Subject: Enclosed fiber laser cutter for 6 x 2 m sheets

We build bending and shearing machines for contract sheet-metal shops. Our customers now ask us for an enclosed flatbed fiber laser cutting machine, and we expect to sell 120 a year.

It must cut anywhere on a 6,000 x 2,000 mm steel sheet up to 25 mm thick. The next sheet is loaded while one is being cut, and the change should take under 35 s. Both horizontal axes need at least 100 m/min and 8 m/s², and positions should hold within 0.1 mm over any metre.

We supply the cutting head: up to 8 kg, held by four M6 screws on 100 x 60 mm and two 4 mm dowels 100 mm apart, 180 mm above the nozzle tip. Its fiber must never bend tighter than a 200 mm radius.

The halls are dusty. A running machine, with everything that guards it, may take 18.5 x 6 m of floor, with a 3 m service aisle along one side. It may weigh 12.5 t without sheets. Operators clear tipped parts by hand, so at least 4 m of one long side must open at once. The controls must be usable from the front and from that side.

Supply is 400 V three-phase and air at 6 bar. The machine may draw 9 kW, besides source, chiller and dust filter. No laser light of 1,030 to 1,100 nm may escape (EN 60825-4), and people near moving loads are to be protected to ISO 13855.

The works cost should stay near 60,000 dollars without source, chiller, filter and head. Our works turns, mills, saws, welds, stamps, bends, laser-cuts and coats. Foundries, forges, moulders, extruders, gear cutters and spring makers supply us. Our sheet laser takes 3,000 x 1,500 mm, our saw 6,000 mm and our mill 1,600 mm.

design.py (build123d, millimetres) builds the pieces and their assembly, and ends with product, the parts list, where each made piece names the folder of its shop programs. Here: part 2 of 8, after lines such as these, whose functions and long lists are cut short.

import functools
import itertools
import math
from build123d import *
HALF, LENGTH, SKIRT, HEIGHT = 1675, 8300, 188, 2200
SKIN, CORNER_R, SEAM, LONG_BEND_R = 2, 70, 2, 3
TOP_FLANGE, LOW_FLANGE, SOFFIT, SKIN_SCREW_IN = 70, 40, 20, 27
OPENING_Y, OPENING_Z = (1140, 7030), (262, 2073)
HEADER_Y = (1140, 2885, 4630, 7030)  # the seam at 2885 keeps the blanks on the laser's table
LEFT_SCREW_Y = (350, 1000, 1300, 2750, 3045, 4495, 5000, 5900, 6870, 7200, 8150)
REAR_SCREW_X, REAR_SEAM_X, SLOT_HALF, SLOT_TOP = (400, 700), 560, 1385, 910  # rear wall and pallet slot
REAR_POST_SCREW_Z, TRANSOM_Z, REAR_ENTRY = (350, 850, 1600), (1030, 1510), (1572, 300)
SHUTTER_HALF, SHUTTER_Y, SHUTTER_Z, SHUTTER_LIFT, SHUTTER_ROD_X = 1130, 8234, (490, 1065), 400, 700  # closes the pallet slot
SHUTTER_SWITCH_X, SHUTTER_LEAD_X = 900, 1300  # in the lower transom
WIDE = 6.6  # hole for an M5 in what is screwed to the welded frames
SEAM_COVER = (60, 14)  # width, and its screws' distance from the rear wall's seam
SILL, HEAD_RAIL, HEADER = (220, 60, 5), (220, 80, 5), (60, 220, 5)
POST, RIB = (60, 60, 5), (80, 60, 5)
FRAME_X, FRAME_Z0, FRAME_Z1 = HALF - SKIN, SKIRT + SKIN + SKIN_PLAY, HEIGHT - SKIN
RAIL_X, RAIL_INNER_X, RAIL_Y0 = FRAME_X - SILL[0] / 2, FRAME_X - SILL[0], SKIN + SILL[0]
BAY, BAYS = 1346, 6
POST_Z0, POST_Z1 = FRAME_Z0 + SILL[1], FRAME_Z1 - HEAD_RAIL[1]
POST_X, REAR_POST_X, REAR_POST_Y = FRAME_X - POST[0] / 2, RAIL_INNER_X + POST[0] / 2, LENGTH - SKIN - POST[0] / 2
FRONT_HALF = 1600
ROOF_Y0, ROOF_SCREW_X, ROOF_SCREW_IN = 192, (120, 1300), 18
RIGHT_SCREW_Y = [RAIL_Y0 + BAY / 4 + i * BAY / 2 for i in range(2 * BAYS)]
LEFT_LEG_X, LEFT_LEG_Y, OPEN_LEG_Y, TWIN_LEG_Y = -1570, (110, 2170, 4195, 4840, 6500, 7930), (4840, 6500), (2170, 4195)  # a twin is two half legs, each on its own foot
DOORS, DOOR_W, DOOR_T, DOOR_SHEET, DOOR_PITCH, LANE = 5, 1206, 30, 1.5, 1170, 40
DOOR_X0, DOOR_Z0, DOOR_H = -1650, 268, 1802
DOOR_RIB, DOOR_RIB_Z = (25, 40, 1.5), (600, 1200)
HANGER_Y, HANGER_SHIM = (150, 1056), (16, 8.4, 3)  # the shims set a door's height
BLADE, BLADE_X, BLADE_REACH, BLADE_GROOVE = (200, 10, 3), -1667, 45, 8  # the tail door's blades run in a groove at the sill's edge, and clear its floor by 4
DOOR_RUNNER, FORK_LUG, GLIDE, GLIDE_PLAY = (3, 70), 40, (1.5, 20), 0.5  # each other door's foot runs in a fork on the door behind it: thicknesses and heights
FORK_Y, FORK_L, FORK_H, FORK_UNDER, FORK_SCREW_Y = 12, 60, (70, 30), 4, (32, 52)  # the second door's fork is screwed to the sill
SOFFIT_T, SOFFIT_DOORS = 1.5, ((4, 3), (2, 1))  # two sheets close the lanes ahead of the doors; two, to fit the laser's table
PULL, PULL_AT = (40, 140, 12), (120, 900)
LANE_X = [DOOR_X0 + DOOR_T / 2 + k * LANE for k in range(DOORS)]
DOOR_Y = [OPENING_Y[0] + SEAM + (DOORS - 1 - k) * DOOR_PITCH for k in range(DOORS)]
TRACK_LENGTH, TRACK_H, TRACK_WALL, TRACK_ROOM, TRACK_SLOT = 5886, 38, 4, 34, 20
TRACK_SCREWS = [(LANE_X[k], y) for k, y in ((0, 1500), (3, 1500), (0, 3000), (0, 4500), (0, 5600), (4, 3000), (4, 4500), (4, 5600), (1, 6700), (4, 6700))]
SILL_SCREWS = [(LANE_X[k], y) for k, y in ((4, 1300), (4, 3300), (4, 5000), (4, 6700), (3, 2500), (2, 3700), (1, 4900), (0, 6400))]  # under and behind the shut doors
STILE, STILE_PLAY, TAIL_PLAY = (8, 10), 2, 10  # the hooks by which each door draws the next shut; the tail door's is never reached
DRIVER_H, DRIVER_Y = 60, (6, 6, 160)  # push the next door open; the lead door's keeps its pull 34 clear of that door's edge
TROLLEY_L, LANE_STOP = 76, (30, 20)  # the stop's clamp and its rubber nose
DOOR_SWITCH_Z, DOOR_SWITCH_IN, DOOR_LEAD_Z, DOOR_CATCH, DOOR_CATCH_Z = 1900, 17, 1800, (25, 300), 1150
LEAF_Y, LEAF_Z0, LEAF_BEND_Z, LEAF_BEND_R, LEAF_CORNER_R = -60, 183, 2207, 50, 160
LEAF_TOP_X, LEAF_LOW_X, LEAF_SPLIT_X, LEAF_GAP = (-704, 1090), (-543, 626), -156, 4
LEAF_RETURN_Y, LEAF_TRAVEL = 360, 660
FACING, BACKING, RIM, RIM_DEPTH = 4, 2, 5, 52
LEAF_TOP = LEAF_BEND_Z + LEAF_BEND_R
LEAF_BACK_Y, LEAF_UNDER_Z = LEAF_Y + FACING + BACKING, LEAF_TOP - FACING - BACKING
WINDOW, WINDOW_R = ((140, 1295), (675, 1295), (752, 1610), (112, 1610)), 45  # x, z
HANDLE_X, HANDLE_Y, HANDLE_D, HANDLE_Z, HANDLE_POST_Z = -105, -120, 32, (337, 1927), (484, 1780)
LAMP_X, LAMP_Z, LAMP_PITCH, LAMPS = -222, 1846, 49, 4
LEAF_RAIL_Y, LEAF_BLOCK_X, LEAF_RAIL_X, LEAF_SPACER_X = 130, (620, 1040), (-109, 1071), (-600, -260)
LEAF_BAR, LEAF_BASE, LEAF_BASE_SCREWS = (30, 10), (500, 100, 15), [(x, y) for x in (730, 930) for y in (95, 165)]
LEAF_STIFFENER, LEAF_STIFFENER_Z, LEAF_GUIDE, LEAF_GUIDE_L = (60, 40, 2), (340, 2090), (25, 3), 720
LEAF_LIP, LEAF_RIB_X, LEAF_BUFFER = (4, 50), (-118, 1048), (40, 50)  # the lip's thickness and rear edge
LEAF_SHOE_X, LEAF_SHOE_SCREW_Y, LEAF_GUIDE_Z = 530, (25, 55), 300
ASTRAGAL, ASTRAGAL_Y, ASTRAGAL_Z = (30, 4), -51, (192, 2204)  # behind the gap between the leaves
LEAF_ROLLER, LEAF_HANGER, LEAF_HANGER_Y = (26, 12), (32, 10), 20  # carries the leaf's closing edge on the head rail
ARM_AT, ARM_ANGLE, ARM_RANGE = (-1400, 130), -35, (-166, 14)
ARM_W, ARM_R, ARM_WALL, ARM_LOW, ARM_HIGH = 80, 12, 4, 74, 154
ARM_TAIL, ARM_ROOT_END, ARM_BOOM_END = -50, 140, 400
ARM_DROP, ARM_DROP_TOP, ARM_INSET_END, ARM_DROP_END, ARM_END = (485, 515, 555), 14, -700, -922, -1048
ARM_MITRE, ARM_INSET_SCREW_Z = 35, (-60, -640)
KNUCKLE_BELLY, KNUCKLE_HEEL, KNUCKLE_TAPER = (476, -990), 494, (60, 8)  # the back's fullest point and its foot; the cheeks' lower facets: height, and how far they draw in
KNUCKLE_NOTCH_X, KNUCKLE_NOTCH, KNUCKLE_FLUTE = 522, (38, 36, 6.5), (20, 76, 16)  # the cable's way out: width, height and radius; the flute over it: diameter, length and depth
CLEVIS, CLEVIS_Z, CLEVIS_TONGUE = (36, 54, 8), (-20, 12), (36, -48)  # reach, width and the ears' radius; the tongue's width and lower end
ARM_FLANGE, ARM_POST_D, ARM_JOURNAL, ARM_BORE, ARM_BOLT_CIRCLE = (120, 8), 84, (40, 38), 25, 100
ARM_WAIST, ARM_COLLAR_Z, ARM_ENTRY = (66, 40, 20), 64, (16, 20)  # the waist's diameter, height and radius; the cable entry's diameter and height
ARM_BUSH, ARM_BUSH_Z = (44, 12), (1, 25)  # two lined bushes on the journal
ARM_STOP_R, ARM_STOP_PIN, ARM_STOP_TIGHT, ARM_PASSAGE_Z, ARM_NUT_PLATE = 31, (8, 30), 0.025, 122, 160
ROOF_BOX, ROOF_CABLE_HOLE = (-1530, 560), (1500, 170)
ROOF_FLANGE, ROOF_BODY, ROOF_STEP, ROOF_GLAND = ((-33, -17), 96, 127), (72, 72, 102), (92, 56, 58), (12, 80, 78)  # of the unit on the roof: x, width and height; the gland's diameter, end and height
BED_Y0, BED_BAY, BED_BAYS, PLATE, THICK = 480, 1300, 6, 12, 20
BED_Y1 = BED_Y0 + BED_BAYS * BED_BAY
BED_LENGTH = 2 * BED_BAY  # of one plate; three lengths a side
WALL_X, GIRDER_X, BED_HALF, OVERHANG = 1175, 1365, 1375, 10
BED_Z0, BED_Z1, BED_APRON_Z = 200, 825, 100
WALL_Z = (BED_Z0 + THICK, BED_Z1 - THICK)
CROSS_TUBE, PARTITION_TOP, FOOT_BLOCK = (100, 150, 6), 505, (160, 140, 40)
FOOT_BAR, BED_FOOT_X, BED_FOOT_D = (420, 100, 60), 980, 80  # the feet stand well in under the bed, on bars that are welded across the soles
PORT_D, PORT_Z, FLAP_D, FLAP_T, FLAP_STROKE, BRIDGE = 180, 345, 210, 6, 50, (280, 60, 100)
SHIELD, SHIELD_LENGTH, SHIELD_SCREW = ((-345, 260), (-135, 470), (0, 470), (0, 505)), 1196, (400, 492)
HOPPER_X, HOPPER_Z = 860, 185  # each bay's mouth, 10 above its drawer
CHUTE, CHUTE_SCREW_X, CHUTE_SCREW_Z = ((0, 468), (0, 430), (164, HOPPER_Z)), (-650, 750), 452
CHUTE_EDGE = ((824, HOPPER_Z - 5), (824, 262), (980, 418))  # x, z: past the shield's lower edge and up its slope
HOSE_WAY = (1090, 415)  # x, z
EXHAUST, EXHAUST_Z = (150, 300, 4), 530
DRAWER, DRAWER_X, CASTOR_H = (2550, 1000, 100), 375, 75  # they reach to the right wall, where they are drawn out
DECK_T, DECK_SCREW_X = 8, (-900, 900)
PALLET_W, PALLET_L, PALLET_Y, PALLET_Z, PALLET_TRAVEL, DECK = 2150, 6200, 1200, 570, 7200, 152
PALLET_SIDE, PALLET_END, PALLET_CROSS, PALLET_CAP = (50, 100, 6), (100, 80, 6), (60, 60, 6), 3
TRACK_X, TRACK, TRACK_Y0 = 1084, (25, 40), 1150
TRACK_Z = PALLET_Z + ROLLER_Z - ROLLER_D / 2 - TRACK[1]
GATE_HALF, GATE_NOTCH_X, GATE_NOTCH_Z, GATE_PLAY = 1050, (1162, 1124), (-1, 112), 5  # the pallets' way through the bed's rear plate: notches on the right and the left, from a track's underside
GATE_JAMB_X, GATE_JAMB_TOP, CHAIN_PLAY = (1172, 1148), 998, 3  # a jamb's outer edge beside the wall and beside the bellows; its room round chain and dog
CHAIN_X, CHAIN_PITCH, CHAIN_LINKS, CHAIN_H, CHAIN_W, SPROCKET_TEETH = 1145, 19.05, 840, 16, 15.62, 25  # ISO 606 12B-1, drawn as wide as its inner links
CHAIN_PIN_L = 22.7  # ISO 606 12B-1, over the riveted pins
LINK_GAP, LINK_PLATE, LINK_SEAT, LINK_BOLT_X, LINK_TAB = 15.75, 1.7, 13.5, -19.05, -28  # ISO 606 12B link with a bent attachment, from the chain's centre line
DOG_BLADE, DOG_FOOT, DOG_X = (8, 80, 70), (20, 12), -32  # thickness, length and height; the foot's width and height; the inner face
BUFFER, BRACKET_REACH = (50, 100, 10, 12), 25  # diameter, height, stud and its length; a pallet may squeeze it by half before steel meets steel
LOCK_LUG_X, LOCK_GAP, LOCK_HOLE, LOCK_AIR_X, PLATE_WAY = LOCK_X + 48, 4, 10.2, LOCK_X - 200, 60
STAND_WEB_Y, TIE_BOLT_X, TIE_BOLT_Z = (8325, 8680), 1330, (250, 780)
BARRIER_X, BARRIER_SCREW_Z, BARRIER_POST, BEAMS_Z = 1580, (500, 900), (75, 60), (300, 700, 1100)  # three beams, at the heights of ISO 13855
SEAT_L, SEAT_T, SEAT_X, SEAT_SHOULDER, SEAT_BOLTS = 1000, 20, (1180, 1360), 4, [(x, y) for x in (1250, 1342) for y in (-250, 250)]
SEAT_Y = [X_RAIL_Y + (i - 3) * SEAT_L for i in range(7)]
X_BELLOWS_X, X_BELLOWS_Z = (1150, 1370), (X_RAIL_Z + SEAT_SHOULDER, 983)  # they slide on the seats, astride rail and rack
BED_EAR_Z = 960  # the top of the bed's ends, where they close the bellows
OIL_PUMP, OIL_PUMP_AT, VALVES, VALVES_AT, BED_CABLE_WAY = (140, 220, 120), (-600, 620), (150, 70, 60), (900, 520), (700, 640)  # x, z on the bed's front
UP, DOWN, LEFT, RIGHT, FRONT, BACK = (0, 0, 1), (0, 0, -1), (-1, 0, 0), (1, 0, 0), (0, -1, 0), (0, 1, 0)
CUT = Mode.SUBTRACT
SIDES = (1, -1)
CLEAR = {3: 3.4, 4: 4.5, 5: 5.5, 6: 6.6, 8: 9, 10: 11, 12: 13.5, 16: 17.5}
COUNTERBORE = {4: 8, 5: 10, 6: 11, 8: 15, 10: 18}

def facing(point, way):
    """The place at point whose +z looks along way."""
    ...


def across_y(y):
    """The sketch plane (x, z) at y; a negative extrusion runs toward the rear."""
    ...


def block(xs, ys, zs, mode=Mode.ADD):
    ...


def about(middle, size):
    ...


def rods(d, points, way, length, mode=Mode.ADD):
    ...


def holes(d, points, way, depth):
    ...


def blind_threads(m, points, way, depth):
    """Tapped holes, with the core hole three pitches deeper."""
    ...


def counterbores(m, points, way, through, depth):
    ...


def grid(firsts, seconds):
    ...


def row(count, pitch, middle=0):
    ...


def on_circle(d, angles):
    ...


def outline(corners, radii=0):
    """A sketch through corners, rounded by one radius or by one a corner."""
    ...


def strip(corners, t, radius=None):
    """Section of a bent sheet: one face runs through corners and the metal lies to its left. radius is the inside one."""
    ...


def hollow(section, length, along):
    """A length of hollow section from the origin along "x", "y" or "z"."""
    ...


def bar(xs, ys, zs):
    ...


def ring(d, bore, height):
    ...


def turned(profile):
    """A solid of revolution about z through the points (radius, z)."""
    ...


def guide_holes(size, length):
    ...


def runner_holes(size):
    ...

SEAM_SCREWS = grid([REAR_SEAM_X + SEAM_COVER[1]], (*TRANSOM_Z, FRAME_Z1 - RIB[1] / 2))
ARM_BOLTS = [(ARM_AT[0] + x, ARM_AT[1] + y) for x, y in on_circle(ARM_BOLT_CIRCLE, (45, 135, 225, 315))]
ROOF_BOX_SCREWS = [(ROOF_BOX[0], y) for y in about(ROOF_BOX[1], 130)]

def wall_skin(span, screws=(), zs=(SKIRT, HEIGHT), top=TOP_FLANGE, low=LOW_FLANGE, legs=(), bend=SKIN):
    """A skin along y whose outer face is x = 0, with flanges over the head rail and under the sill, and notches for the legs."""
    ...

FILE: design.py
def make_rear_side_panel():
    return wall_skin((OPENING_Y[1], LENGTH - SKIN - SEAM / 2), LEFT_SCREW_Y, legs=LEFT_LEG_Y)


def header_skin(k):
    return wall_skin(HEADER_Y[k:k + 2], LEFT_SCREW_Y, (OPENING_Z[1], HEIGHT), low=SOFFIT - 2, bend=LONG_BEND_R)


def make_header_skin_short():
    return header_skin(0)


def make_header_skin_long():
    return header_skin(2)


def sill_skin(k):
    return wall_skin(HEADER_Y[k:k + 2], LEFT_SCREW_Y, (SKIRT, OPENING_Z[0]), top=0, legs=LEFT_LEG_Y)


def make_sill_skin_front():
    return sill_skin(0)


def make_sill_skin_middle():
    return sill_skin(1)


def make_sill_skin_rear():
    return sill_skin(2)


def make_right_panel():
    return wall_skin((RAIL_Y0 + SEAM / 2, RAIL_Y0 + BAY - SEAM / 2), RIGHT_SCREW_Y)


def make_roof_panel():
    with BuildPart() as panel:
        block((0.5, FRONT_HALF), about(0, BAY - 1), (0, SKIN))
        holes(WIDE, [(x, y, 0) for x, y in grid(ROOF_SCREW_X, about(0, BAY - 2 * ROOF_SCREW_IN))], UP, SKIN)
    return panel.part


def make_roof_panel_notched():
    """The front left roof panel, which passes the junction box."""
    with BuildPart() as panel:
        add(make_roof_panel())
        block((-ROOF_BOX[0] - 50, FRONT_HALF), about(ROOF_Y0 + BAY / 2 - ROOF_BOX[1], 160), (0, SKIN), CUT)
    return panel.part


REAR_SCREWS = [(x, z) for x in REAR_SCREW_X for z in (*TRANSOM_Z, FRAME_Z1 - RIB[1] / 2)] + grid([REAR_POST_X], REAR_POST_SCREW_Z)
REAR_STOP = (1570, 1300)  # x, z of the stop buttons at the pallet slot


def make_rear_corner_panel():
    with BuildPart() as panel:
        with BuildSketch(Plane.XZ):
            add(outline([(REAR_SEAM_X, HEIGHT), (REAR_SEAM_X, SLOT_TOP), (SLOT_HALF, SLOT_TOP), (SLOT_HALF, SKIRT), (HALF, SKIRT), (HALF, HEIGHT)], [0, 0, 20, 0, 0, 0]))
            with Locations(*[p for p in REAR_SCREWS + SEAM_SCREWS if p[0] > REAR_SEAM_X]):
                Circle(WIDE / 2, mode=CUT)
            with Locations(REAR_STOP):
                Circle(11, mode=CUT)
            with Locations(*grid([BARRIER_X], BARRIER_SCREW_Z)):
                Circle(CLEAR[6] / 2, mode=CUT)
            with Locations((BARRIER_X, BEAMS_Z[1])):
                Circle(6, mode=CUT)
        extrude(amount=SKIN / 2, both=True)
    return panel.part


def make_rear_entry_panel():
    """Fiber, water and gas come in here."""
    with BuildPart() as panel:
        add(make_rear_corner_panel())
        holes(PLATE_WAY, [(REAR_ENTRY[0], -SKIN / 2, REAR_ENTRY[1])], BACK, SKIN)
    return panel.part


def make_rear_middle_panel():
    with BuildPart() as panel:
        block(about(0, 2 * REAR_SEAM_X - SEAM), about(0, SKIN), (SLOT_TOP, HEIGHT))
        holes(WIDE, [(s * x, -SKIN / 2, z) for s in SIDES for x, z in REAR_SCREWS if x < REAR_SEAM_X], BACK, SKIN)
    return panel.part


def make_seam_cover():
    """Laps a seam of the rear wall, so that no light passes."""
    with BuildPart() as cover:
        block(about(REAR_SEAM_X, SEAM_COVER[0]), about(0, SKIN), (SLOT_TOP, HEIGHT))
        holes(WIDE, [(x, -SKIN / 2, z) for x, z in SEAM_SCREWS], BACK, SKIN)
    return cover.part


TRANSOM_Y = LENGTH - SKIN - POST[0]
SHUTTER_RODS = [(s * SHUTTER_ROD_X, TRANSOM_Y - BRACKET_REACH) for s in SIDES]
SHUTTER_GUIDE, SHUTTER_GUIDE_SCREW_X = (SHUTTER_HALF - 18, SHUTTER_HALF + 52, 15), (SHUTTER_HALF + 17, SHUTTER_HALF + 40)


def make_shutter():
    """Keeps the light in while the head cuts; it falls shut by its weight, through the slits in the tracks, and laps the gate's jambs."""
    low, top = SHUTTER_Z
    with BuildPart() as shutter:
        with BuildSketch(Plane.YZ):
            add(strip([(SHUTTER_Y - 42, top - SKIN), (SHUTTER_Y, top - SKIN), (SHUTTER_Y, low), (BED_Y1 - 3, low)], SKIN, LONG_BEND_R))
        extrude(amount=SHUTTER_HALF, both=True)
        for s in SIDES:  # the lower flange runs between the jambs
            block((s * (GATE_HALF - 3), s * SHUTTER_HALF), (SHUTTER_Y, BED_Y1), (low - SKIN, low + 12), CUT)
        holes(CLEAR[10], [(x, y, top) for x, y in SHUTTER_RODS], DOWN, SKIN)
        holes(12.5, [(SHUTTER_SWITCH_X, SHUTTER_Y, TRANSOM_Z[0])], BACK, SKIN)  # for the switch's magnet
    return shutter.part


def make_shutter_guide():
    x0, x1, depth = SHUTTER_GUIDE
    slot_x, slot_y = SHUTTER_HALF + 2, SHUTTER_Y - 2 - TRANSOM_Y
    with BuildPart() as guide:
        with BuildSketch():
            add(outline([(x0, -depth), (x1, -depth), (x1, 0), (slot_x, 0), (slot_x, slot_y), (x0, slot_y)]))
        extrude(amount=10, both=True)
        holes(CLEAR[5], [(x, 0, 0) for x in SHUTTER_GUIDE_SCREW_X], FRONT, depth)
    return guide.part


def make_roof_box():
    """Its ribbed lid is a flange that stands round the body, whose shoulder falls to the gland."""
    ((face, back), width, height), (gland, gland_x, gland_z) = ROOF_FLANGE, ROOF_GLAND
    with BuildPart() as box:
        with BuildSketch(Plane.XZ):
            add(outline([(back, 4), (ROOF_BODY[0], 4), (ROOF_BODY[0], ROOF_BODY[2]), (back, ROOF_BODY[2])], [0, 0, 34, 0]))
        extrude(amount=ROOF_BODY[1] / 2, both=True)
        fillet([e for e in box.edges() if abs(e.center().Y) > 1 and e.center().X > back + 1 and e.center().Z > 5], 8)
        with BuildSketch(Plane.XZ):
            add(outline([(0, 4), (ROOF_STEP[0], 4), (ROOF_STEP[0], ROOF_STEP[2]), (0, ROOF_STEP[2])], [0, 0, 10, 0]))
        extrude(amount=ROOF_STEP[1] / 2, both=True)
        with BuildSketch(Plane.YZ.offset(face)):
            add(outline([(10 - width / 2, 0), (width / 2 - 10, 0), (width / 2, height), (-width / 2, height)], [0, 0, 6, 6]))
        extrude(amount=back - face)
        with BuildSketch(Plane.YZ.offset(face)):
            with Locations(*[(y, height / 2) for y in about(0, 36)]):
                RectangleRounded(28, height - 20, 6)
        extrude(amount=5, mode=CUT)
        block(about(0, 70), about(0, 150), (0, 4))
        rods(gland, [(0, 0, gland_z)], RIGHT, gland_x)
        holes(WIDE, [(0, y - ROOF_BOX[1], 0) for x, y in ROOF_BOX_SCREWS], UP, 4)
    return box.part


# ================================================================ Side doors

FORK_HALF = DOOR_T / 2 + GLIDE_PLAY + GLIDE[0] + SKIN
FORK_SCREWS = [(LANE_X[1], DOOR_Y[0] + FORK_Y + y) for y in FORK_SCREW_Y]


def make_door_track():
    with BuildPart() as track:
        with BuildSketch(Plane.XZ):
            Rectangle((DOORS - 1) * LANE + TRACK_ROOM + 2 * TRACK_WALL, TRACK_H, align=(Align.CENTER, Align.MAX))
            with Locations((0, -TRACK_H / 2)), GridLocations(LANE, 1, DOORS, 1):
                RectangleRounded(TRACK_ROOM, TRACK_H - 2 * TRACK_WALL, 0.5, mode=CUT)
                Rectangle(TRACK_SLOT, TRACK_H, align=(Align.CENTER, Align.MAX), mode=CUT)
        extrude(amount=-TRACK_LENGTH)
        holes(WIDE, [(x - LANE_X[2], y - OPENING_Y[0] - SEAM, 0) for x, y in TRACK_SCREWS], DOWN, TRACK_WALL)
    return track.part


def make_door_sill():
    height = OPENING_Z[0] - POST_Z0
    with BuildPart() as sill:
        with BuildSketch(Plane.XZ):
            Rectangle(SILL[0], height, align=(Align.CENTER, Align.MAX))
            with Locations((BLADE_X + RAIL_X, 0)):
                Rectangle(BLADE[2] + 1, 2 * BLADE_GROOVE, mode=CUT)
        extrude(amount=-TRACK_LENGTH)
        with Locations(*[(x + RAIL_X, y - OPENING_Y[0] - SEAM, 0) for x, y in SILL_SCREWS]):
            CounterSinkHole(CLEAR[5] / 2, 5.6, height, 90)
        holes(4, [(x + RAIL_X, y - OPENING_Y[0] - SEAM, 0) for x, y in FORK_SCREWS], DOWN, height)
    return sill.part


def soffit(doors):
    """Lies under the track, from the tail door's slot to the slots of these doors; y = 0 is the first one's front edge."""
    with BuildPart() as sheet:
        for i, k in enumerate(doors):
            block((0, k * LANE - TRACK_SLOT), (i * DOOR_PITCH, (i + 1) * DOOR_PITCH), (-SOFFIT_T, 0))
    return sheet.part


def make_front_soffit():
    return soffit(SOFFIT_DOORS[0])


def make_rear_soffit():
    return soffit(SOFFIT_DOORS[1])


def make_side_door():
    edge = LONG_BEND_R + 2 * DOOR_SHEET  # leaves a relief at each corner
    with BuildPart() as door:
        with BuildSketch(across_y(edge)):
            add(strip([(DOOR_T, DOOR_H), (0, DOOR_H), (0, 0), (DOOR_T, 0)], DOOR_SHEET, LONG_BEND_R))
        extrude(amount=2 * edge - DOOR_W)
        with BuildSketch(Plane.XY.offset(edge)):
            add(strip([(DOOR_T, DOOR_W), (0, DOOR_W), (0, 0), (DOOR_T, 0)], DOOR_SHEET, LONG_BEND_R))
        extrude(amount=DOOR_H - 2 * edge)
        holes(CLEAR[8], [(DOOR_T / 2, y, DOOR_H) for y in HANGER_Y], DOWN, DOOR_SHEET)
    return door.part


def end_door(y, way):
    with BuildPart() as door:
        add(make_side_door())
        holes(12.5, [(DOOR_SWITCH_IN, y, DOOR_SWITCH_Z - DOOR_Z0)], way, DOOR_SHEET)  # for the switch's magnet
    return door.part


def make_tail_door():
    return end_door(DOOR_W, FRONT)


def make_lead_door():
    with BuildPart() as door:
        add(end_door(0, BACK))
        with BuildSketch(Plane.YZ):
            with Locations(PULL_AT):
                RectangleRounded(*PULL[:2], 6)
        extrude(amount=DOOR_SHEET, mode=CUT)
    return door.part


def make_door_pull():
    """Its flange lies behind the sheet, so that nothing stands proud of the door."""
    with BuildPart() as pull:
        with BuildSketch(Plane.YZ):
            RectangleRounded(*PULL[:2], 6)
        extrude(amount=PULL[2])
        with BuildSketch(Plane.YZ.offset(DOOR_SHEET)):
            RectangleRounded(PULL[0] + 24, PULL[1] + 24, 12)
        extrude(amount=2)
        block((0, PULL[2] - 2), about(0, PULL[0] - 8), about(0, PULL[1] - 8), CUT)
    return pull.part


def make_door_rib():
    return hollow(DOOR_RIB, DOOR_W - 20, "y")


def make_door_blade():
    length, depth, t = BLADE
    with BuildPart() as blade:
        block((-t / 2, BLADE_REACH - t / 2), about(0, length), (-t, 0))
        block(about(0, t), about(0, length), (-depth, 0))
    return blade.part


def make_door_runner():
    """Closes the inner side of a door's foot."""
    return bar((-DOOR_RUNNER[0], 0), (6, DOOR_W - 6), (0, DOOR_RUNNER[1]))


def make_fork_lug():
    return bar((0, LANE - DOOR_T / 2 - FORK_HALF), (0, FORK_L), (-FORK_LUG, 0))


def make_door_fork():
    """Passes under a door and holds its foot between two glides; x = 0 is that door's middle."""
    with BuildPart() as fork:
        with BuildSketch(Plane.XZ):
            add(strip([(-FORK_HALF, FORK_H[0]), (-FORK_HALF, 0), (FORK_HALF, 0), (FORK_HALF, FORK_H[1])], SKIN))
        extrude(amount=-FORK_L)
        holes(CLEAR[4], [(0, y, 0) for y in FORK_SCREW_Y], UP, SKIN)
    return fork.part


def make_door_stile():
    """Traps the light between two doors, and hooks them together: with the lead door shut, the three behind it cannot move."""
    return bar((0, STILE[0]), (0, STILE[1]), (10, DOOR_H - 10))


def make_door_hook():
    """Catches behind the next door's stile, above that door's fork."""
    return bar((0, STILE[0]), (0, STILE[1]), (DOOR_RUNNER[1] + 6, DOOR_H - 10))


def make_door_driver():
    return bar((0, STILE[0]), (0, STILE[1]), (DOOR_H - 10 - DRIVER_H, DOOR_H - 10))


LANE_H = TRACK_H - 2 * TRACK_WALL


def make_lane_stop():
    """Stands in a lane of the track, where its set screw jams it; its nose ends at y = 0."""
    clamp, nose = LANE_STOP
    with BuildPart() as stop:
        block(about(0, TRACK_ROOM - 1.2), (-nose - clamp, -nose), (0, LANE_H - 4))
        rods(16, [(0, -nose, LANE_H / 2)], BACK, nose)
        holes(8, [(0, -nose - clamp / 2, 0)], UP, LANE_H)
    return stop.part


def make_door_catch():
    return bar(about(0, DOOR_CATCH[0]), about(0, SEAM), about(0, DOOR_CATCH[1]))


def make_door_buffer():
    return bar(about(0, 196), (0, SEAM), (0, 60))


def make_trolley():
    with BuildPart() as trolley:
        wheel, axles = TRACK_H - 2 * TRACK_WALL - 0.4, about(0, 50)
        z = POST_Z1 - TRACK_H + TRACK_WALL + wheel / 2 - DOOR_Z0 - DOOR_H
        rods(16, [(0, 0, HANGER_SHIM[2])], UP, z - HANGER_SHIM[2])
        block(about(0, 16), about(0, TROLLEY_L), about(z, 16))
        rods(8, [(-16, y, z) for y in axles], RIGHT, 32)
        rods(wheel, [(x, y, z) for x in (-16.4, 10.4) for y in axles], RIGHT, 6)
        holes(8, [(0, 0, 0)], UP, 22)
    return trolley.part


DOOR_SWITCH_L = 36


def make_door_switch():
    """M12 x 1; its face is z = 0."""
    return turned([(0, -DOOR_SWITCH_L), (4, -DOOR_SWITCH_L), (4, -28), (6, -28), (6, 0), (0, 0)])


def make_door_magnet():
    """Its nose looks through the sheet, behind which its body is bonded."""
    with BuildPart() as magnet:
        block(about(0, 80), about(0, 22), (-8, 0))
        rods(12, [(0, 0, 0)], UP, DOOR_SHEET)
    return magnet.part


# ================================================================ Black front; k is 0 for the fixed leaf and 1 for the sliding one

def leaf_edge(k, inset=0):
    """The leaf's outer edge in x and z: from the bend down the slant and along the bottom to the split."""
    way = 2 * k - 1
    slope = (LEAF_TOP_X[k] - LEAF_LOW_X[k]) / (LEAF_BEND_Z - LEAF_Z0)
    shift = way * inset * math.hypot(1, slope)
    return [(LEAF_TOP_X[k] - shift, LEAF_BEND_Z), (LEAF_LOW_X[k] + slope * inset - shift, LEAF_Z0 + inset), (LEAF_SPLIT_X + way * LEAF_GAP / 2, LEAF_Z0 + inset)]


def leaf_layer(k, depth, t):
    """A sheet that lies depth behind the leaf's face and wraps over the roof."""
    top, low, split = leaf_edge(k, RIM)
    with BuildPart() as layer:
        with BuildSketch(Plane.YZ):
            add(strip([(LEAF_RETURN_Y, LEAF_TOP - depth), (LEAF_Y + depth, LEAF_TOP - depth), (LEAF_Y + depth, 0)], t, LEAF_BEND_R - depth - t))
        extrude(amount=HALF, both=True)
        with BuildSketch(Plane.XZ):
            add(outline([(top[0], LEAF_TOP + 9), top, low, split, (split[0], LEAF_TOP + 9)], [0, 0, LEAF_CORNER_R - RIM, 0, 0]))
        extrude(amount=2 * LEAF_RETURN_Y, both=True, mode=Mode.INTERSECT)
    return layer.part


LAMP_HOLES = [(LAMP_X, LEAF_Y, LAMP_Z + i * LAMP_PITCH) for i in range(LAMPS)]
HANDLE_HOLES = [(HANDLE_X, LEAF_Y, z) for z in HANDLE_POST_Z]
LEAF_EDGE_X, DOOR_POST_Y = LEAF_SPLIT_X + LEAF_GAP / 2, SKIN + POST[0] / 2
LEAF_STIFFENER_X = LEAF_EDGE_X + LEAF_LIP[0] + LEAF_STIFFENER[0] / 2


def fixed_layer(depth, t, spacer_hole):
    with BuildPart() as layer:
        add(leaf_layer(0, depth, t))
        holes(8, LAMP_HOLES, BACK, FACING + BACKING)
        holes(spacer_hole, [(x, LEAF_RAIL_Y, LEAF_TOP) for x in LEAF_SPACER_X], DOWN, FACING + BACKING)
    return layer.part


def make_fixed_facing():
    return fixed_layer(0, FACING, 14)


def make_fixed_backing():
    return fixed_layer(FACING, BACKING, WIDE)


def sliding_layer(depth, t, ledge, handle_hole):
    with BuildPart() as layer:
        add(leaf_layer(1, depth, t))
        with BuildSketch(across_y(LEAF_Y)):
            add(outline(WINDOW, WINDOW_R))
            offset(amount=-ledge)
        extrude(amount=-FACING - BACKING, mode=CUT)
        holes(handle_hole, HANDLE_HOLES, BACK, FACING + BACKING)
    return layer.part


def make_sliding_facing():
    return sliding_layer(0, FACING, -1, 22)


def make_sliding_backing():
    return sliding_layer(FACING, BACKING, 15, CLEAR[8])


def make_window_pane():
    with BuildPart() as pane:
        with BuildSketch(Plane.XZ):
            add(outline(WINDOW, WINDOW_R))
        extrude(amount=-FACING)
    return pane.part

def leaf_rim(k):
    top, low, split = leaf_edge(k)
    top = tuple(Vector(top) + (Vector(low) - Vector(top)).normalized() * 0.5)[:2]
    with BuildPart() as rim:
        with BuildSketch(Plane.XZ):
            add(strip([top, low, split][::1 - 2 * k], RIM, LEAF_CORNER_R - RIM))
        extrude(amount=-RIM_DEPTH)
    return rim.part


def make_fixed_rim():
    return leaf_rim(0)


def make_sliding_rim():
    return leaf_rim(1)


def make_leaf_cheek():
    with BuildPart() as cheek:
        with BuildSketch(Plane.YZ):
            add(outline([(0, 0), (LEAF_RETURN_Y - LEAF_Y, 0), (LEAF_RETURN_Y - LEAF_Y, LEAF_BEND_R), (0, LEAF_BEND_R)], [0, 0, 0, LEAF_BEND_R - 1]))
        extrude(amount=RIM)
    return cheek.part


def make_leaf_lug():
    with BuildPart() as lug:
        block(about(0, 50), (LEAF_Y + RIM_DEPTH - SKIN_SCREW_IN, 15), (0, RIM))
        holes(WIDE, [(0, 0, 0)], UP, RIM)
    return lug.part


LEAF_SPACER = (25, WIDE, LEAF_UNDER_Z - FRAME_Z1)


def make_leaf_spacer():
    return ring(*LEAF_SPACER)


def make_lamp_strip():
    with BuildPart() as lamps:
        block(about(0, 20), (0, 12), (-15, (LAMPS - 1) * LAMP_PITCH + 15))
        rods(7.6, [(0, 0, i * LAMP_PITCH) for i in range(LAMPS)], FRONT, FACING + BACKING + 2)
    return lamps.part


def make_leaf_stiffener():
    """The handle is screwed through its front wall."""
    (w, depth, wall), (low, top) = LEAF_STIFFENER, LEAF_STIFFENER_Z
    with BuildPart() as tube:
        add(hollow(LEAF_STIFFENER, top - low, "z"))
        for d, way in ((CLEAR[8], FRONT), (15, BACK)):
            holes(d, [(HANDLE_X - LEAF_STIFFENER_X, 0, z - low) for z in HANDLE_POST_Z], way, depth / 2)
    return tube.part


def make_leaf_lip():
    """Reaches into the doorway: it traps the light, meets the stops and the catch, and carries the switch's magnet."""
    t, rear = LEAF_LIP
    with BuildPart() as lip:
        block((0, t), (LEAF_BACK_Y, rear), LEAF_STIFFENER_Z)
        holes(12.5, [(0, DOOR_POST_Y, DOOR_SWITCH_Z)], RIGHT, t)
    return lip.part


def make_leaf_rib():
    """Carries the leaf's weight round the bend to the rail."""
    inner, low, end, under = LEAF_BACK_Y + LEAF_STIFFENER[1], LEAF_STIFFENER_Z[1], LEAF_RAIL_Y - LEAF_BAR[0] / 2, FRAME_Z1 + 19
    return plate_across_x([(LEAF_BACK_Y, low), (inner, low), (inner, under), (end - 15, under), (end, LEAF_UNDER_Z - 6), (end, LEAF_UNDER_Z), (LEAF_BACK_Y, LEAF_UNDER_Z)],
                          RIM, [0, 0, 10, 0, 0, 0, LEAF_BEND_R - FACING - BACKING])


def make_leaf_astragal():
    """Slides in behind the fixed leaf, and covers the gap between the leaves from end to end."""
    return bar((-ASTRAGAL[0], 0), (0, ASTRAGAL[1]), ASTRAGAL_Z)


LEAF_ROLLER_AT = (LEAF_RIB_X[0] - LEAF_HANGER[0] / 2, LEAF_HANGER_Y + LEAF_HANGER[1], FRAME_Z1 + LEAF_ROLLER[0] / 2)


def make_leaf_hanger():
    """Its origin is the roller's seat."""
    width, t = LEAF_HANGER
    with BuildPart() as hanger:
        block(about(0, width), (-t, 0), (2 - LEAF_ROLLER[0] / 2, LEAF_UNDER_Z - LEAF_ROLLER_AT[2]))
        holes(10, [(0, 0, 0)], FRONT, t)
    return hanger.part


def make_leaf_roller():
    d, width = LEAF_ROLLER
    return turned([(0, -12), (5, -12), (5, 0), (8.5, 0), (8.5, 1), (d / 2, 1), (d / 2, 1 + width), (0, 1 + width)])


def make_leaf_buffer():
    d, height = LEAF_BUFFER
    return turned([(2.75, 0), (d / 2, 0), (d / 2, height - 4), (d / 2 - 4, height), (6, height), (6, 10), (2.75, 10)])


def make_leaf_guide():
    w, wall = LEAF_GUIDE
    with BuildPart() as guide:
        with BuildSketch(Plane.YZ):
            add(outline([(0, 0), (w, 0), (w, wall), (wall, wall), (wall, w), (0, w)]))
        extrude(amount=LEAF_GUIDE_L)
    return guide.part


def make_leaf_shoe():
    with BuildPart() as shoe:
        with BuildSketch(Plane.YZ):
            add(outline([(LEAF_BACK_Y + 0.5, 0), (70, 0), (70, 15), (LEAF_BACK_Y + 21.5, 15), (LEAF_BACK_Y + 21.5, 40), (LEAF_BACK_Y + 0.5, 40)], [0, 0, 4, 4, 3, 3]))
        extrude(amount=10, both=True)
        holes(CLEAR[5], [(0, y, 15) for y in LEAF_SHOE_SCREW_Y], DOWN, 15)
    return shoe.part


LEAF_RAIL_LENGTH, LEAF_RAIL_MIDDLE = LEAF_RAIL_X[1] - LEAF_RAIL_X[0], sum(LEAF_RAIL_X) / 2


def make_leaf_bar():
    with BuildPart() as seat:
        block(about(0, LEAF_RAIL_LENGTH + 26), about(0, LEAF_BAR[0]), (0, LEAF_BAR[1]))
        holes(4, [(x, 0, 0) for x in guide_holes(15, LEAF_RAIL_LENGTH)], UP, LEAF_BAR[1])
    return seat.part


def make_leaf_base():
    middle = sum(LEAF_BLOCK_X) / 2
    length, width, t = LEAF_BASE
    with BuildPart() as base:
        block(about(0, length), about(0, width), (0, t))
        counterbores(4, [(x - middle + u, v, 0) for x in LEAF_BLOCK_X for u, v in runner_holes(15)], UP, t, 7)
        holes(8, [(x - middle, y - LEAF_RAIL_Y, 0) for x, y in LEAF_BASE_SCREWS], UP, t)
    return base.part


HANDLE_SEAT = 4
HANDLE_POST = (20, CLEAR[8], LEAF_Y + FACING - HANDLE_Y - HANDLE_D // 2 + HANDLE_SEAT)


def make_handle():
    with BuildPart() as handle:
        rods(HANDLE_D, [(0, 0, 0)], UP, HANDLE_Z[1] - HANDLE_Z[0])
        seats = [(0, HANDLE_D / 2 - HANDLE_SEAT, z - HANDLE_Z[0]) for z in HANDLE_POST_Z]
        holes(HANDLE_POST[0] + 0.5, seats, BACK, HANDLE_SEAT)
        blind_threads(8, seats, FRONT, 18)
    return handle.part


def make_handle_post():
    return ring(*HANDLE_POST)


# ================================================================ Console arm

ARM_STOP_ANGLE = 0  # where the stop pin sits in the root
ARM_TRACK, ARM_TRACK_W, ARM_TRACK_DEPTH = [ARM_ANGLE + ARM_STOP_ANGLE + end + s * 1.5 for end, s in zip(ARM_RANGE, SIDES)], 10, 7
ARM_BRAKE_Z, ARM_GROOVE, ARM_PLAY, FRICTION_RING = ARM_LOW + 20, (8.2, 3), 0.08, (52, 2)


def make_arm_post():
    d, t = ARM_FLANGE
    r, j, top, shoulder = ARM_POST_D / 2, (ARM_JOURNAL[0] - ARM_PLAY) / 2, ARM_LOW + ARM_JOURNAL[1], ARM_LOW - FRICTION_RING[1]
    (low, high), core = about(ARM_BRAKE_Z, ARM_GROOVE[0]), j - ARM_GROOVE[1]
    with BuildPart() as post:
        with BuildSketch(Plane.XZ):
            add(outline([(ARM_BORE / 2, 0), (d / 2, 0), (d / 2, t), (ARM_WAIST[0] / 2, ARM_WAIST[1]), (r, ARM_COLLAR_Z), (r, shoulder), (j, shoulder), (j, low), (core, low), (core, high), (j, high),
                         (j, top - 1), (j - 1, top), (ARM_BORE / 2, top)], [0, 0, 0, ARM_WAIST[2]]))
        revolve(axis=Axis.Z)
        seats = [(x - ARM_AT[0], y - ARM_AT[1], t) for x, y in ARM_BOLTS]
        holes(COUNTERBORE[8], seats, UP, ARM_WAIST[1])
        holes(CLEAR[8], seats, DOWN, t)
        holes(ARM_ENTRY[0], [(0, 0, ARM_ENTRY[1])], RIGHT, d / 2)  # cable entry
        with BuildSketch(Plane.XY.offset(shoulder)):  # track of the stop pin
            with BuildLine() as track:
                CenterArc((0, 0), ARM_STOP_R, ARM_TRACK[0], ARM_TRACK[1] - ARM_TRACK[0])
            SlotArc(track.edge(), ARM_TRACK_W)
        extrude(amount=-ARM_TRACK_DEPTH, mode=CUT)
    return post.part


def make_friction_ring():
    return ring(FRICTION_RING[0], ARM_JOURNAL[0] + 0.5, FRICTION_RING[1])


def arm_casing(profile, joints):
    """A piece of the arm from its side view; the edges are rounded, save those of the faces that joints picks."""
    with BuildPart() as piece:
        with BuildSketch(Plane.XZ):
            add(profile)
        extrude(amount=ARM_W / 2, both=True)
        fillet([e for e in piece.edges() if abs(e.center().Y) > 1 and not joints(e.center())], ARM_R)
    return piece.part


def make_arm_root():
    profile = outline([(ARM_TAIL - 8, ARM_LOW), (ARM_ROOT_END, ARM_LOW), (ARM_ROOT_END, ARM_HIGH), (0, ARM_HIGH)], [0, 0, 0, 60])
    with BuildPart() as root:
        add(arm_casing(profile, lambda p: p.X > ARM_ROOT_END - 0.1 or p.Z < ARM_LOW + 0.1))
        holes(ARM_BUSH[0], [(0, 0, ARM_LOW)], UP, ARM_JOURNAL[1] + 1)  # H7
        holes(ARM_BORE, [(0, 0, ARM_LOW)], UP, ARM_PASSAGE_Z + 12 - ARM_LOW)
        holes(ARM_BORE, [(ARM_ROOT_END, 0, ARM_PASSAGE_Z)], LEFT, ARM_ROOT_END)
        holes(ARM_STOP_PIN[0], [(*on_circle(2 * ARM_STOP_R, [ARM_STOP_ANGLE])[0], ARM_LOW)], UP, ARM_STOP_PIN[1] - 8)  # H7
        holes(8, [(0, ARM_W / 2, ARM_BRAKE_Z)], FRONT, ARM_W / 2)
    return root.part


def make_arm_boom():
    with BuildPart() as boom:
        with BuildSketch(Plane.YZ):
            RectangleRounded(ARM_W, ARM_HIGH - ARM_LOW, ARM_R)
            RectangleRounded(ARM_W - 2 * ARM_WALL, ARM_HIGH - ARM_LOW - 2 * ARM_WALL, ARM_R - ARM_WALL, mode=CUT)
        extrude(amount=ARM_BOOM_END - ARM_ROOT_END)
    return boom.part


ARM_DUCT_X = ARM_DROP[0] + 21


def make_arm_elbow():
    inner, outer = ARM_DROP[0], ARM_DROP[2]
    profile = outline([(ARM_BOOM_END, ARM_LOW), (inner, ARM_LOW), (inner, ARM_DROP_TOP), (outer, ARM_DROP_TOP), (outer, ARM_HIGH), (ARM_BOOM_END, ARM_HIGH)], [0, 50, 0, 0, 120, 0])
    with BuildPart() as elbow:
        add(arm_casing(profile, lambda p: p.X < ARM_BOOM_END + 0.1 or p.Z < ARM_DROP_TOP + 0.1))
        holes(ARM_BORE, [(ARM_BOOM_END, 0, ARM_LOW + 24)], RIGHT, ARM_DUCT_X + 8 - ARM_BOOM_END)
        holes(ARM_BORE, [(ARM_DUCT_X, 0, ARM_DROP_TOP)], UP, ARM_LOW + 30 - ARM_DROP_TOP)
    return elbow.part


def drop_section(depth, closed):
    """The drop's outer half, a closed box, or its inner half, a channel; x = 0 is the face on which they meet."""
    r, w, t = ARM_R, ARM_W / 2, ARM_WALL
    with BuildSketch() as section:
        add(outline([(0, -w), (depth, -w), (depth, w), (0, w)], [0, r, r, 0]))
        add(outline([(t * closed, t - w), (depth - t, t - w), (depth - t, w - t), (t * closed, w - t)], [closed, r - t, r - t, closed]), mode=CUT)
    return section.sketch


ARM_INSET_SCREWS = grid(about(0, 44), ARM_INSET_SCREW_Z)


def make_arm_drop():
    with BuildPart() as drop:
        with BuildSketch(Plane.XY.offset(ARM_DROP_END)):
            add(drop_section(ARM_DROP[2] - ARM_DROP[1], 1))
        extrude(amount=ARM_DROP_TOP - ARM_DROP_END)
        holes(4, [(0, y, z) for y, z in ARM_INSET_SCREWS], RIGHT, ARM_WALL)
    return drop.part


def drop_cover(z0, z1, keep):
    with BuildPart() as cover:
        with BuildSketch(Plane.XY.offset(z0)):
            add(drop_section(ARM_DROP[1] - ARM_DROP[0], 0))
        extrude(amount=z1 - z0)
        split(bisect_by=Plane((0, 0, ARM_INSET_END), z_dir=Vector(UP).rotate(Axis.Y, ARM_MITRE)), keep=keep)
    return cover.part


def make_arm_inset():
    """The dark cover of the drop's cable way."""
    with BuildPart() as inset:
        add(drop_cover(ARM_DROP_END, ARM_DROP_TOP - 0.5, Keep.TOP))
        with Locations(*[facing((ARM_DROP[1] - ARM_DROP[0], y, z), RIGHT) for y, z in ARM_INSET_SCREWS]):
            CounterSinkHole(CLEAR[4] / 2, 4.48, ARM_WALL, 90)
    return inset.part


def make_arm_sleeve():
    return drop_cover(ARM_DROP_END, ARM_DROP_TOP, Keep.BOTTOM)


ARM_BRACKET_Z, ARM_NOSE_X, KNUCKLE_WAY_X = -995, ARM_DROP[2] + 20, ARM_DUCT_X + 10


def knuckle_blank():
    inner, outer = ARM_DROP[0] - 4, ARM_DROP[2]
    profile = outline([(inner, ARM_DROP_END), KNUCKLE_BELLY, (KNUCKLE_HEEL, ARM_END), (ARM_NOSE_X, ARM_END), (ARM_NOSE_X, ARM_END + 65), (outer, ARM_END + 90), (outer, ARM_DROP_END)], [0, 120, 0, 0, 20, 20, 0])
    return arm_casing(profile, lambda p: not ARM_END + 0.1 < p.Z < ARM_DROP_END - 0.1)


def knuckle_notch():
    width, height, r = KNUCKLE_NOTCH
    return outline([(KNUCKLE_NOTCH_X, ARM_END + height), *[(x, ARM_END - height) for x in about(KNUCKLE_NOTCH_X, 2 * width)]], [r])


def make_arm_knuckle():
    (rise, draw), (flute, length, depth), half = KNUCKLE_TAPER, KNUCKLE_FLUTE, ARM_W / 2
    with BuildPart() as knuckle:
        add(knuckle_blank())
        for s in SIDES:
            with BuildSketch(Plane.YZ):
                add(outline([(s * (half + draw), ARM_END + 2 * rise), (s * (half - draw), ARM_END), (s * (half + draw), ARM_END)]))
            extrude(amount=2 * ARM_NOSE_X, dir=RIGHT, mode=CUT)
            way = Vector(0, -s * depth, -length)
            holes(flute, [Vector(KNUCKLE_NOTCH_X, s * (half + flute / 2), ARM_END + length) - way / 2], way, 2 * length)
        with BuildSketch(Plane.XZ):
            add(knuckle_notch())
        extrude(amount=ARM_W, both=True, mode=CUT)
        holes(ARM_BORE, [(KNUCKLE_WAY_X, 0, ARM_DROP_END)], DOWN, ARM_DROP_END - ARM_END)
        blind_threads(6, [(ARM_NOSE_X, y, ARM_BRACKET_Z - 10) for y in about(0, 22)], LEFT, 16)
        blind_threads(8, [(ARM_DROP[2], 0, ARM_DROP_END - 16)], LEFT, 14)
    return knuckle.part


def make_console_clevis():
    (reach, width, r), (low, high) = CLEVIS, CLEVIS_Z
    with BuildPart() as clevis:
        with BuildSketch(Plane.XY.offset(low)):
            add(strip([(reach, width / 2), (0, width / 2), (0, -width / 2), (reach, -width / 2)], 3))
        extrude(amount=high - low)
        fillet(clevis.edges().filter_by(Axis.Y).group_by(Axis.X)[-1], r)
        block((0, 3), about(0, CLEVIS_TONGUE[0]), (CLEVIS_TONGUE[1], low))
        holes(CLEAR[6], [(0, y, -10) for y in about(0, 22)], RIGHT, 3)
        holes(CLEAR[8], [(reach - 12, -width / 2, (low + high) / 2)], BACK, width)
    return clevis.part


# ================================================================ Bed

def plate_across_x(corners, t, radii=0):
    """A flat piece through the corners (y, z), from x = 0 to t."""
    with BuildPart() as plate:
        with BuildSketch(Plane.YZ):
            add(outline(corners, radii))
        extrude(amount=t)
    return plate.part


def plate_across_y(corners, t, radii=0):
    """A flat piece through the corners (x, z), from y = 0 to t."""
    with BuildPart() as plate:
        with BuildSketch(Plane.XZ):
            add(outline(corners, radii))
        extrude(amount=-t)
    return plate.part


def window(plane, places, w, h, r):
    """Cuts rounded windows through the piece that is being built."""
    with BuildSketch(plane) as windows:
        with Locations(*places):
            RectangleRounded(w, h, r)
    extrude(windows.sketch, amount=2 * THICK, both=True, mode=CUT)


def make_outer_wall():
    return bar((0, PLATE), about(0, BED_LENGTH), WALL_Z)


def make_inner_wall():
    with BuildPart() as wall:
        add(make_outer_wall())
        holes(PORT_D, [(0, y, PORT_Z) for y in about(0, BED_BAY)], RIGHT, PLATE)
        holes(8, [(0, y + s * SHIELD_SCREW[0], SHIELD_SCREW[1]) for y in about(0, BED_BAY) for s in SIDES], RIGHT, PLATE)
    return wall.part


GIRDER_MIDDLE, GIRDER_W = (WALL_X + GIRDER_X) / 2, GIRDER_X - WALL_X


def make_bed_sole():
    return bar(about(0, GIRDER_W + 2 * OVERHANG), about(0, BED_LENGTH), about(0, THICK))


def bed_top(k):
    middle = BED_Y0 + (k + 0.5) * BED_LENGTH
    with BuildPart() as top:
        add(make_bed_sole())
        holes(10, [(x - GIRDER_MIDDLE, y + v - middle, -THICK / 2) for y in SEAT_Y for x, v in SEAT_BOLTS if abs(y + v - middle) < BED_LENGTH / 2], UP, THICK)
    return top.part


def make_bed_top_front():
    return bed_top(0)


def make_bed_top_middle():
    return bed_top(1)


def make_bed_top_rear():
    return bed_top(2)


def make_girder_rib():
    with BuildPart() as rib:
        block(about(0, GIRDER_W - 2 * PLATE), about(0, PLATE), WALL_Z)
        window(Plane.XZ, [(0, sum(WALL_Z) / 2)], 116, 470, 40)
    return rib.part


def make_cross_tube():
    return hollow(CROSS_TUBE, 2 * WALL_X, "x")


def make_partition():
    with BuildPart() as partition:
        block(about(0, 2 * WALL_X), about(0, PLATE), (WALL_Z[0] + CROSS_TUBE[1], PARTITION_TOP))
        window(Plane.XZ, grid(row(8, 230), [PARTITION_TOP - 22]), 130, 14, 6.9)
        window(Plane.XZ, [(s * HOSE_WAY[0], HOSE_WAY[1]) for s in SIDES], 110, 50, 15)
        holes(8, [(s * x, -PLATE / 2, CHUTE_SCREW_Z) for s in SIDES for x in CHUTE_SCREW_X], BACK, PLATE)
    return partition.part


def module_holes(size):
    """Heights of a module's two fixing screws, from its middle."""
    return about(0, size[1] + 16)


BED_MODULES = [(OIL_PUMP, OIL_PUMP_AT), *[(VALVES, (s * VALVES_AT[0], VALVES_AT[1])) for s in SIDES]]


def end_plate(z0, right, left):
    """An end of the bed, high at the sides, where the bellows end. right and left run down the opening between them."""
    right, left = ([(BED_HALF, z0), (BED_HALF, BED_EAR_Z), (edge[0][0], BED_EAR_Z), *edge] for edge in (right, left))
    return plate_across_y(right + [(-x, z) for x, z in left[::-1]], PLATE)


def gate_edge(notch_x, beyond=()):
    """One side of the pallets' way, with a notch at each deck for track, rollers and chain."""
    side, top = PALLET_W / 2 + GATE_PLAY, PALLET_Z + PALLET_SIDE[1] + GATE_PLAY
    low, high = (TRACK_Z + z for z in GATE_NOTCH_Z)
    notch = [(GATE_HALF, top), (side, top), (side, high), (notch_x, high), *(beyond or [(notch_x, low)]), (GATE_HALF, low)]
    return [(x, z + k * DECK) for k in (1, 0) for x, z in notch] + [(GATE_HALF, PARTITION_TOP)]


def make_bed_front():
    with BuildPart() as plate:
        add(end_plate(BED_APRON_Z, [(X_BELLOWS_X[0], BED_Z1)], [(X_BELLOWS_X[0], BED_Z1)]))
        holes(8, [(x, 0, CHUTE_SCREW_Z) for x in CHUTE_SCREW_X], BACK, PLATE)
        holes(PLATE_WAY, [(s * HOSE_WAY[0], 0, HOSE_WAY[1]) for s in SIDES] + [(BED_CABLE_WAY[0], 0, BED_CABLE_WAY[1])], BACK, PLATE)
        holes(5, [(x, 0, z + dz) for size, (x, z) in BED_MODULES for dz in module_holes(size)], BACK, PLATE)
        blind_threads(6, [(x, PLATE / 2, BED_Z1) for x in DECK_SCREW_X], DOWN, 14)
    return plate.part


def make_bed_rear():
    with BuildPart() as plate:
        add(end_plate(BED_Z0, *map(gate_edge, GATE_NOTCH_X)))
        holes(8, [(-x, 0, CHUTE_SCREW_Z) for x in CHUTE_SCREW_X], BACK, PLATE)
        window(Plane.XZ, [(s * GIRDER_MIDDLE, EXHAUST_Z) for s in SIDES], EXHAUST[0] - 2 * EXHAUST[2], EXHAUST[1] - 2 * EXHAUST[2], EXHAUST[2])
        holes(12, [(s * TIE_BOLT_X, 0, z) for s in SIDES for z in TIE_BOLT_Z], BACK, PLATE)
    return plate.part


def gate_jamb(beyond=()):
    """Two of these, welded inside the rear plate, frame tracks and rollers closely; the shutter laps their notches."""
    (wide, narrow), step = GATE_JAMB_X, WALL_Z[1] - GATE_PLAY
    return plate_across_y([(GATE_HALF, SHUTTER_Z[0]), (wide, SHUTTER_Z[0]), (wide, step), (narrow, step), (narrow, GATE_JAMB_TOP), (GATE_HALF, GATE_JAMB_TOP), *gate_edge(GATE_NOTCH_X[1], beyond)[:-1]], THICK)


def make_gate_jamb():
    return gate_jamb()


def make_chain_jamb():
    """On the right, each notch runs on into a narrow way for the dog's foot, and for the chain, whose connecting links have their clips toward the pallet."""
    z, half, track = PALLET_Z + CHAIN_Z, CHAIN_PIN_L / 2 + CHAIN_PLAY, TRACK_X + TRACK[0] - GATE_NOTCH_Z[0]
    foot, top, floor = z + LINK_SEAT + DOG_FOOT[1] + CHAIN_PLAY, z + LINK_TOP + CHAIN_PLAY, z - CHAIN_H / 2 - CHAIN_PLAY
    toe = CHAIN_X + DOG_X + DOG_FOOT[0] + CHAIN_PLAY
    return gate_jamb([(GATE_NOTCH_X[1], foot), (toe, foot), (toe + GATE_PLAY, top), (CHAIN_X + half, top), (CHAIN_X + half, floor), (track, floor), (track, TRACK_Z + GATE_NOTCH_Z[0])])


def make_exhaust_collar():
    return hollow(EXHAUST, 60, "y")


def make_foot_bar():
    length, width, t = FOOT_BAR
    with BuildPart() as foot:
        block((-width / 2, length - width / 2), about(0, width), (-t, 0))
        holes(24, [(0, 0, 0)], DOWN, t)
    return foot.part


def make_foot_block():
    with BuildPart() as foot:
        block(about(0, FOOT_BLOCK[0]), about(0, FOOT_BLOCK[1]), (-FOOT_BLOCK[2], 0))
        holes(24, [(0, 0, 0)], DOWN, FOOT_BLOCK[2])
    return foot.part


NOSE_HOLE, NOSE_NUT, ROD_OUT = 22.5, (22, 32, 11), 50  # ISO 6432, bore 25: nose M22 x 1.5, rod M10 x 1.25


def make_flap_bridge():
    span, width, depth = BRIDGE
    with BuildPart() as bridge:
        with BuildSketch(Plane.XZ):
            add(strip([(span / 2, 0), (span / 2, depth), (-span / 2, depth), (-span / 2, 0)], 6, 8))
        extrude(amount=width / 2, both=True)
        holes(NOSE_HOLE, [(0, 0, depth)], DOWN, 6)
    return bridge.part


def make_flap():
    return ring(FLAP_D, 10, FLAP_T)


def make_cylinder_barrel(stroke, switches=False):
    """ISO 6432, bore 25: the shoulder is z = 0 and the rod leaves downward."""
    with BuildPart() as barrel:
        add(turned([(5.05, -22), (11, -22), (11, 0), (15, 0), (15, 20), (13.5, 20), (13.5, stroke + 42), (15, stroke + 42), (15, stroke + 60), (0, stroke + 60),
                    (0, stroke + 40), (12.5, stroke + 40), (12.5, 30), (5.05, 30)]))
        rods(12, [(0, 14, 10)], BACK, 16)  # push-in fitting
        if switches:  # a reed switch at each end of the stroke
            for z in (35, 35 + stroke):
                block(about(0, 8), (12.9, 21), about(z, 24))
    return barrel.part


def make_cylinder_rod(stroke):
    """Drawn run out."""
    return turned([(0, -ROD_OUT - stroke), (5, -ROD_OUT - stroke), (5, 30), (12.45, 30), (12.45, 40), (0, 40)])


def make_lock_rod():
    """Its tapered nose finds the lug's slot from 3 off."""
    with BuildPart() as rod:
        add(make_cylinder_rod(FLAP_STROKE))
        tip = -ROD_OUT - FLAP_STROKE
        add(turned([(2, tip), (6, tip), (6, tip + 16)]), mode=CUT)
    return rod.part


def make_shield():
    """Sheds the slag into the drawer, and roofs the suction duct; the fume is drawn in under its lower edge."""
    with BuildPart() as shield:
        with BuildSketch(Plane.XZ):
            add(strip(SHIELD, 3))
        extrude(amount=SHIELD_LENGTH / 2, both=True)
        holes(CLEAR[8], [(0, s * SHIELD_SCREW[0], SHIELD_SCREW[1]) for s in SIDES], LEFT, 3)
    return shield.part


def make_duct_floor():
    """Shuts the room behind the shields off from the hall."""
    with BuildPart() as floor:
        with BuildSketch(Plane.XZ):
            add(strip([(WALL_X - OVERHANG, WALL_Z[0]), (HOPPER_X, WALL_Z[0]), (HOPPER_X, HOPPER_Z)], 3))
        extrude(amount=BED_LENGTH / 2, both=True)
    return floor.part


def make_chute():
    """Slopes from a partition over the cross tube to 20 inside the drawer."""
    (_, knee), (reach, low) = CHUTE[1:]
    run, half = math.hypot(reach, knee - low) / (knee - low), CHUTE_EDGE[-1][0]
    with BuildPart() as chute:
        with BuildSketch(Plane.YZ):
            add(strip(CHUTE, 3))
        extrude(amount=half, both=True)
        with BuildSketch(Plane((0, 0, knee), x_dir=LEFT, z_dir=(0, knee - low, reach))):
            add(outline([(x, (z - knee) * run) for x, z in (*CHUTE_EDGE, (half, CHUTE_EDGE[0][1]))]))
            mirror(about=Plane.YZ)
        extrude(amount=5, both=True, mode=CUT)
        holes(CLEAR[8], [(x, 0, CHUTE_SCREW_Z) for x in CHUTE_SCREW_X], BACK, 3)
    return chute.part


def make_drawer():
    length, width, depth = DRAWER
    with BuildPart() as drawer:
        with BuildSketch(Plane.YZ):
            add(strip([(-width / 2, depth), (-width / 2, 0), (width / 2, 0), (width / 2, depth)], 3))
        extrude(amount=length / 2 - 9, both=True)
        with BuildSketch(Plane.XZ):
            add(strip([(-length / 2, depth), (-length / 2, 0), (length / 2, 0), (length / 2, depth)], 3))
        extrude(amount=width / 2 - 9, both=True)
        window(Plane.YZ.offset(length / 2), [(0, 68)], 130, 30, 14)  # hand hole
    return drawer.part


def make_drawer_wall():
    """Stands under the hopper's right edge, so that no air is drawn in along the drawer."""
    half, top = DRAWER[1] / 2 - 3.5, DRAWER[2]
    return plate_across_x([(-half, 3), (half, 3), (half, top), (-half, top)], 3, [5, 5, 0, 0])
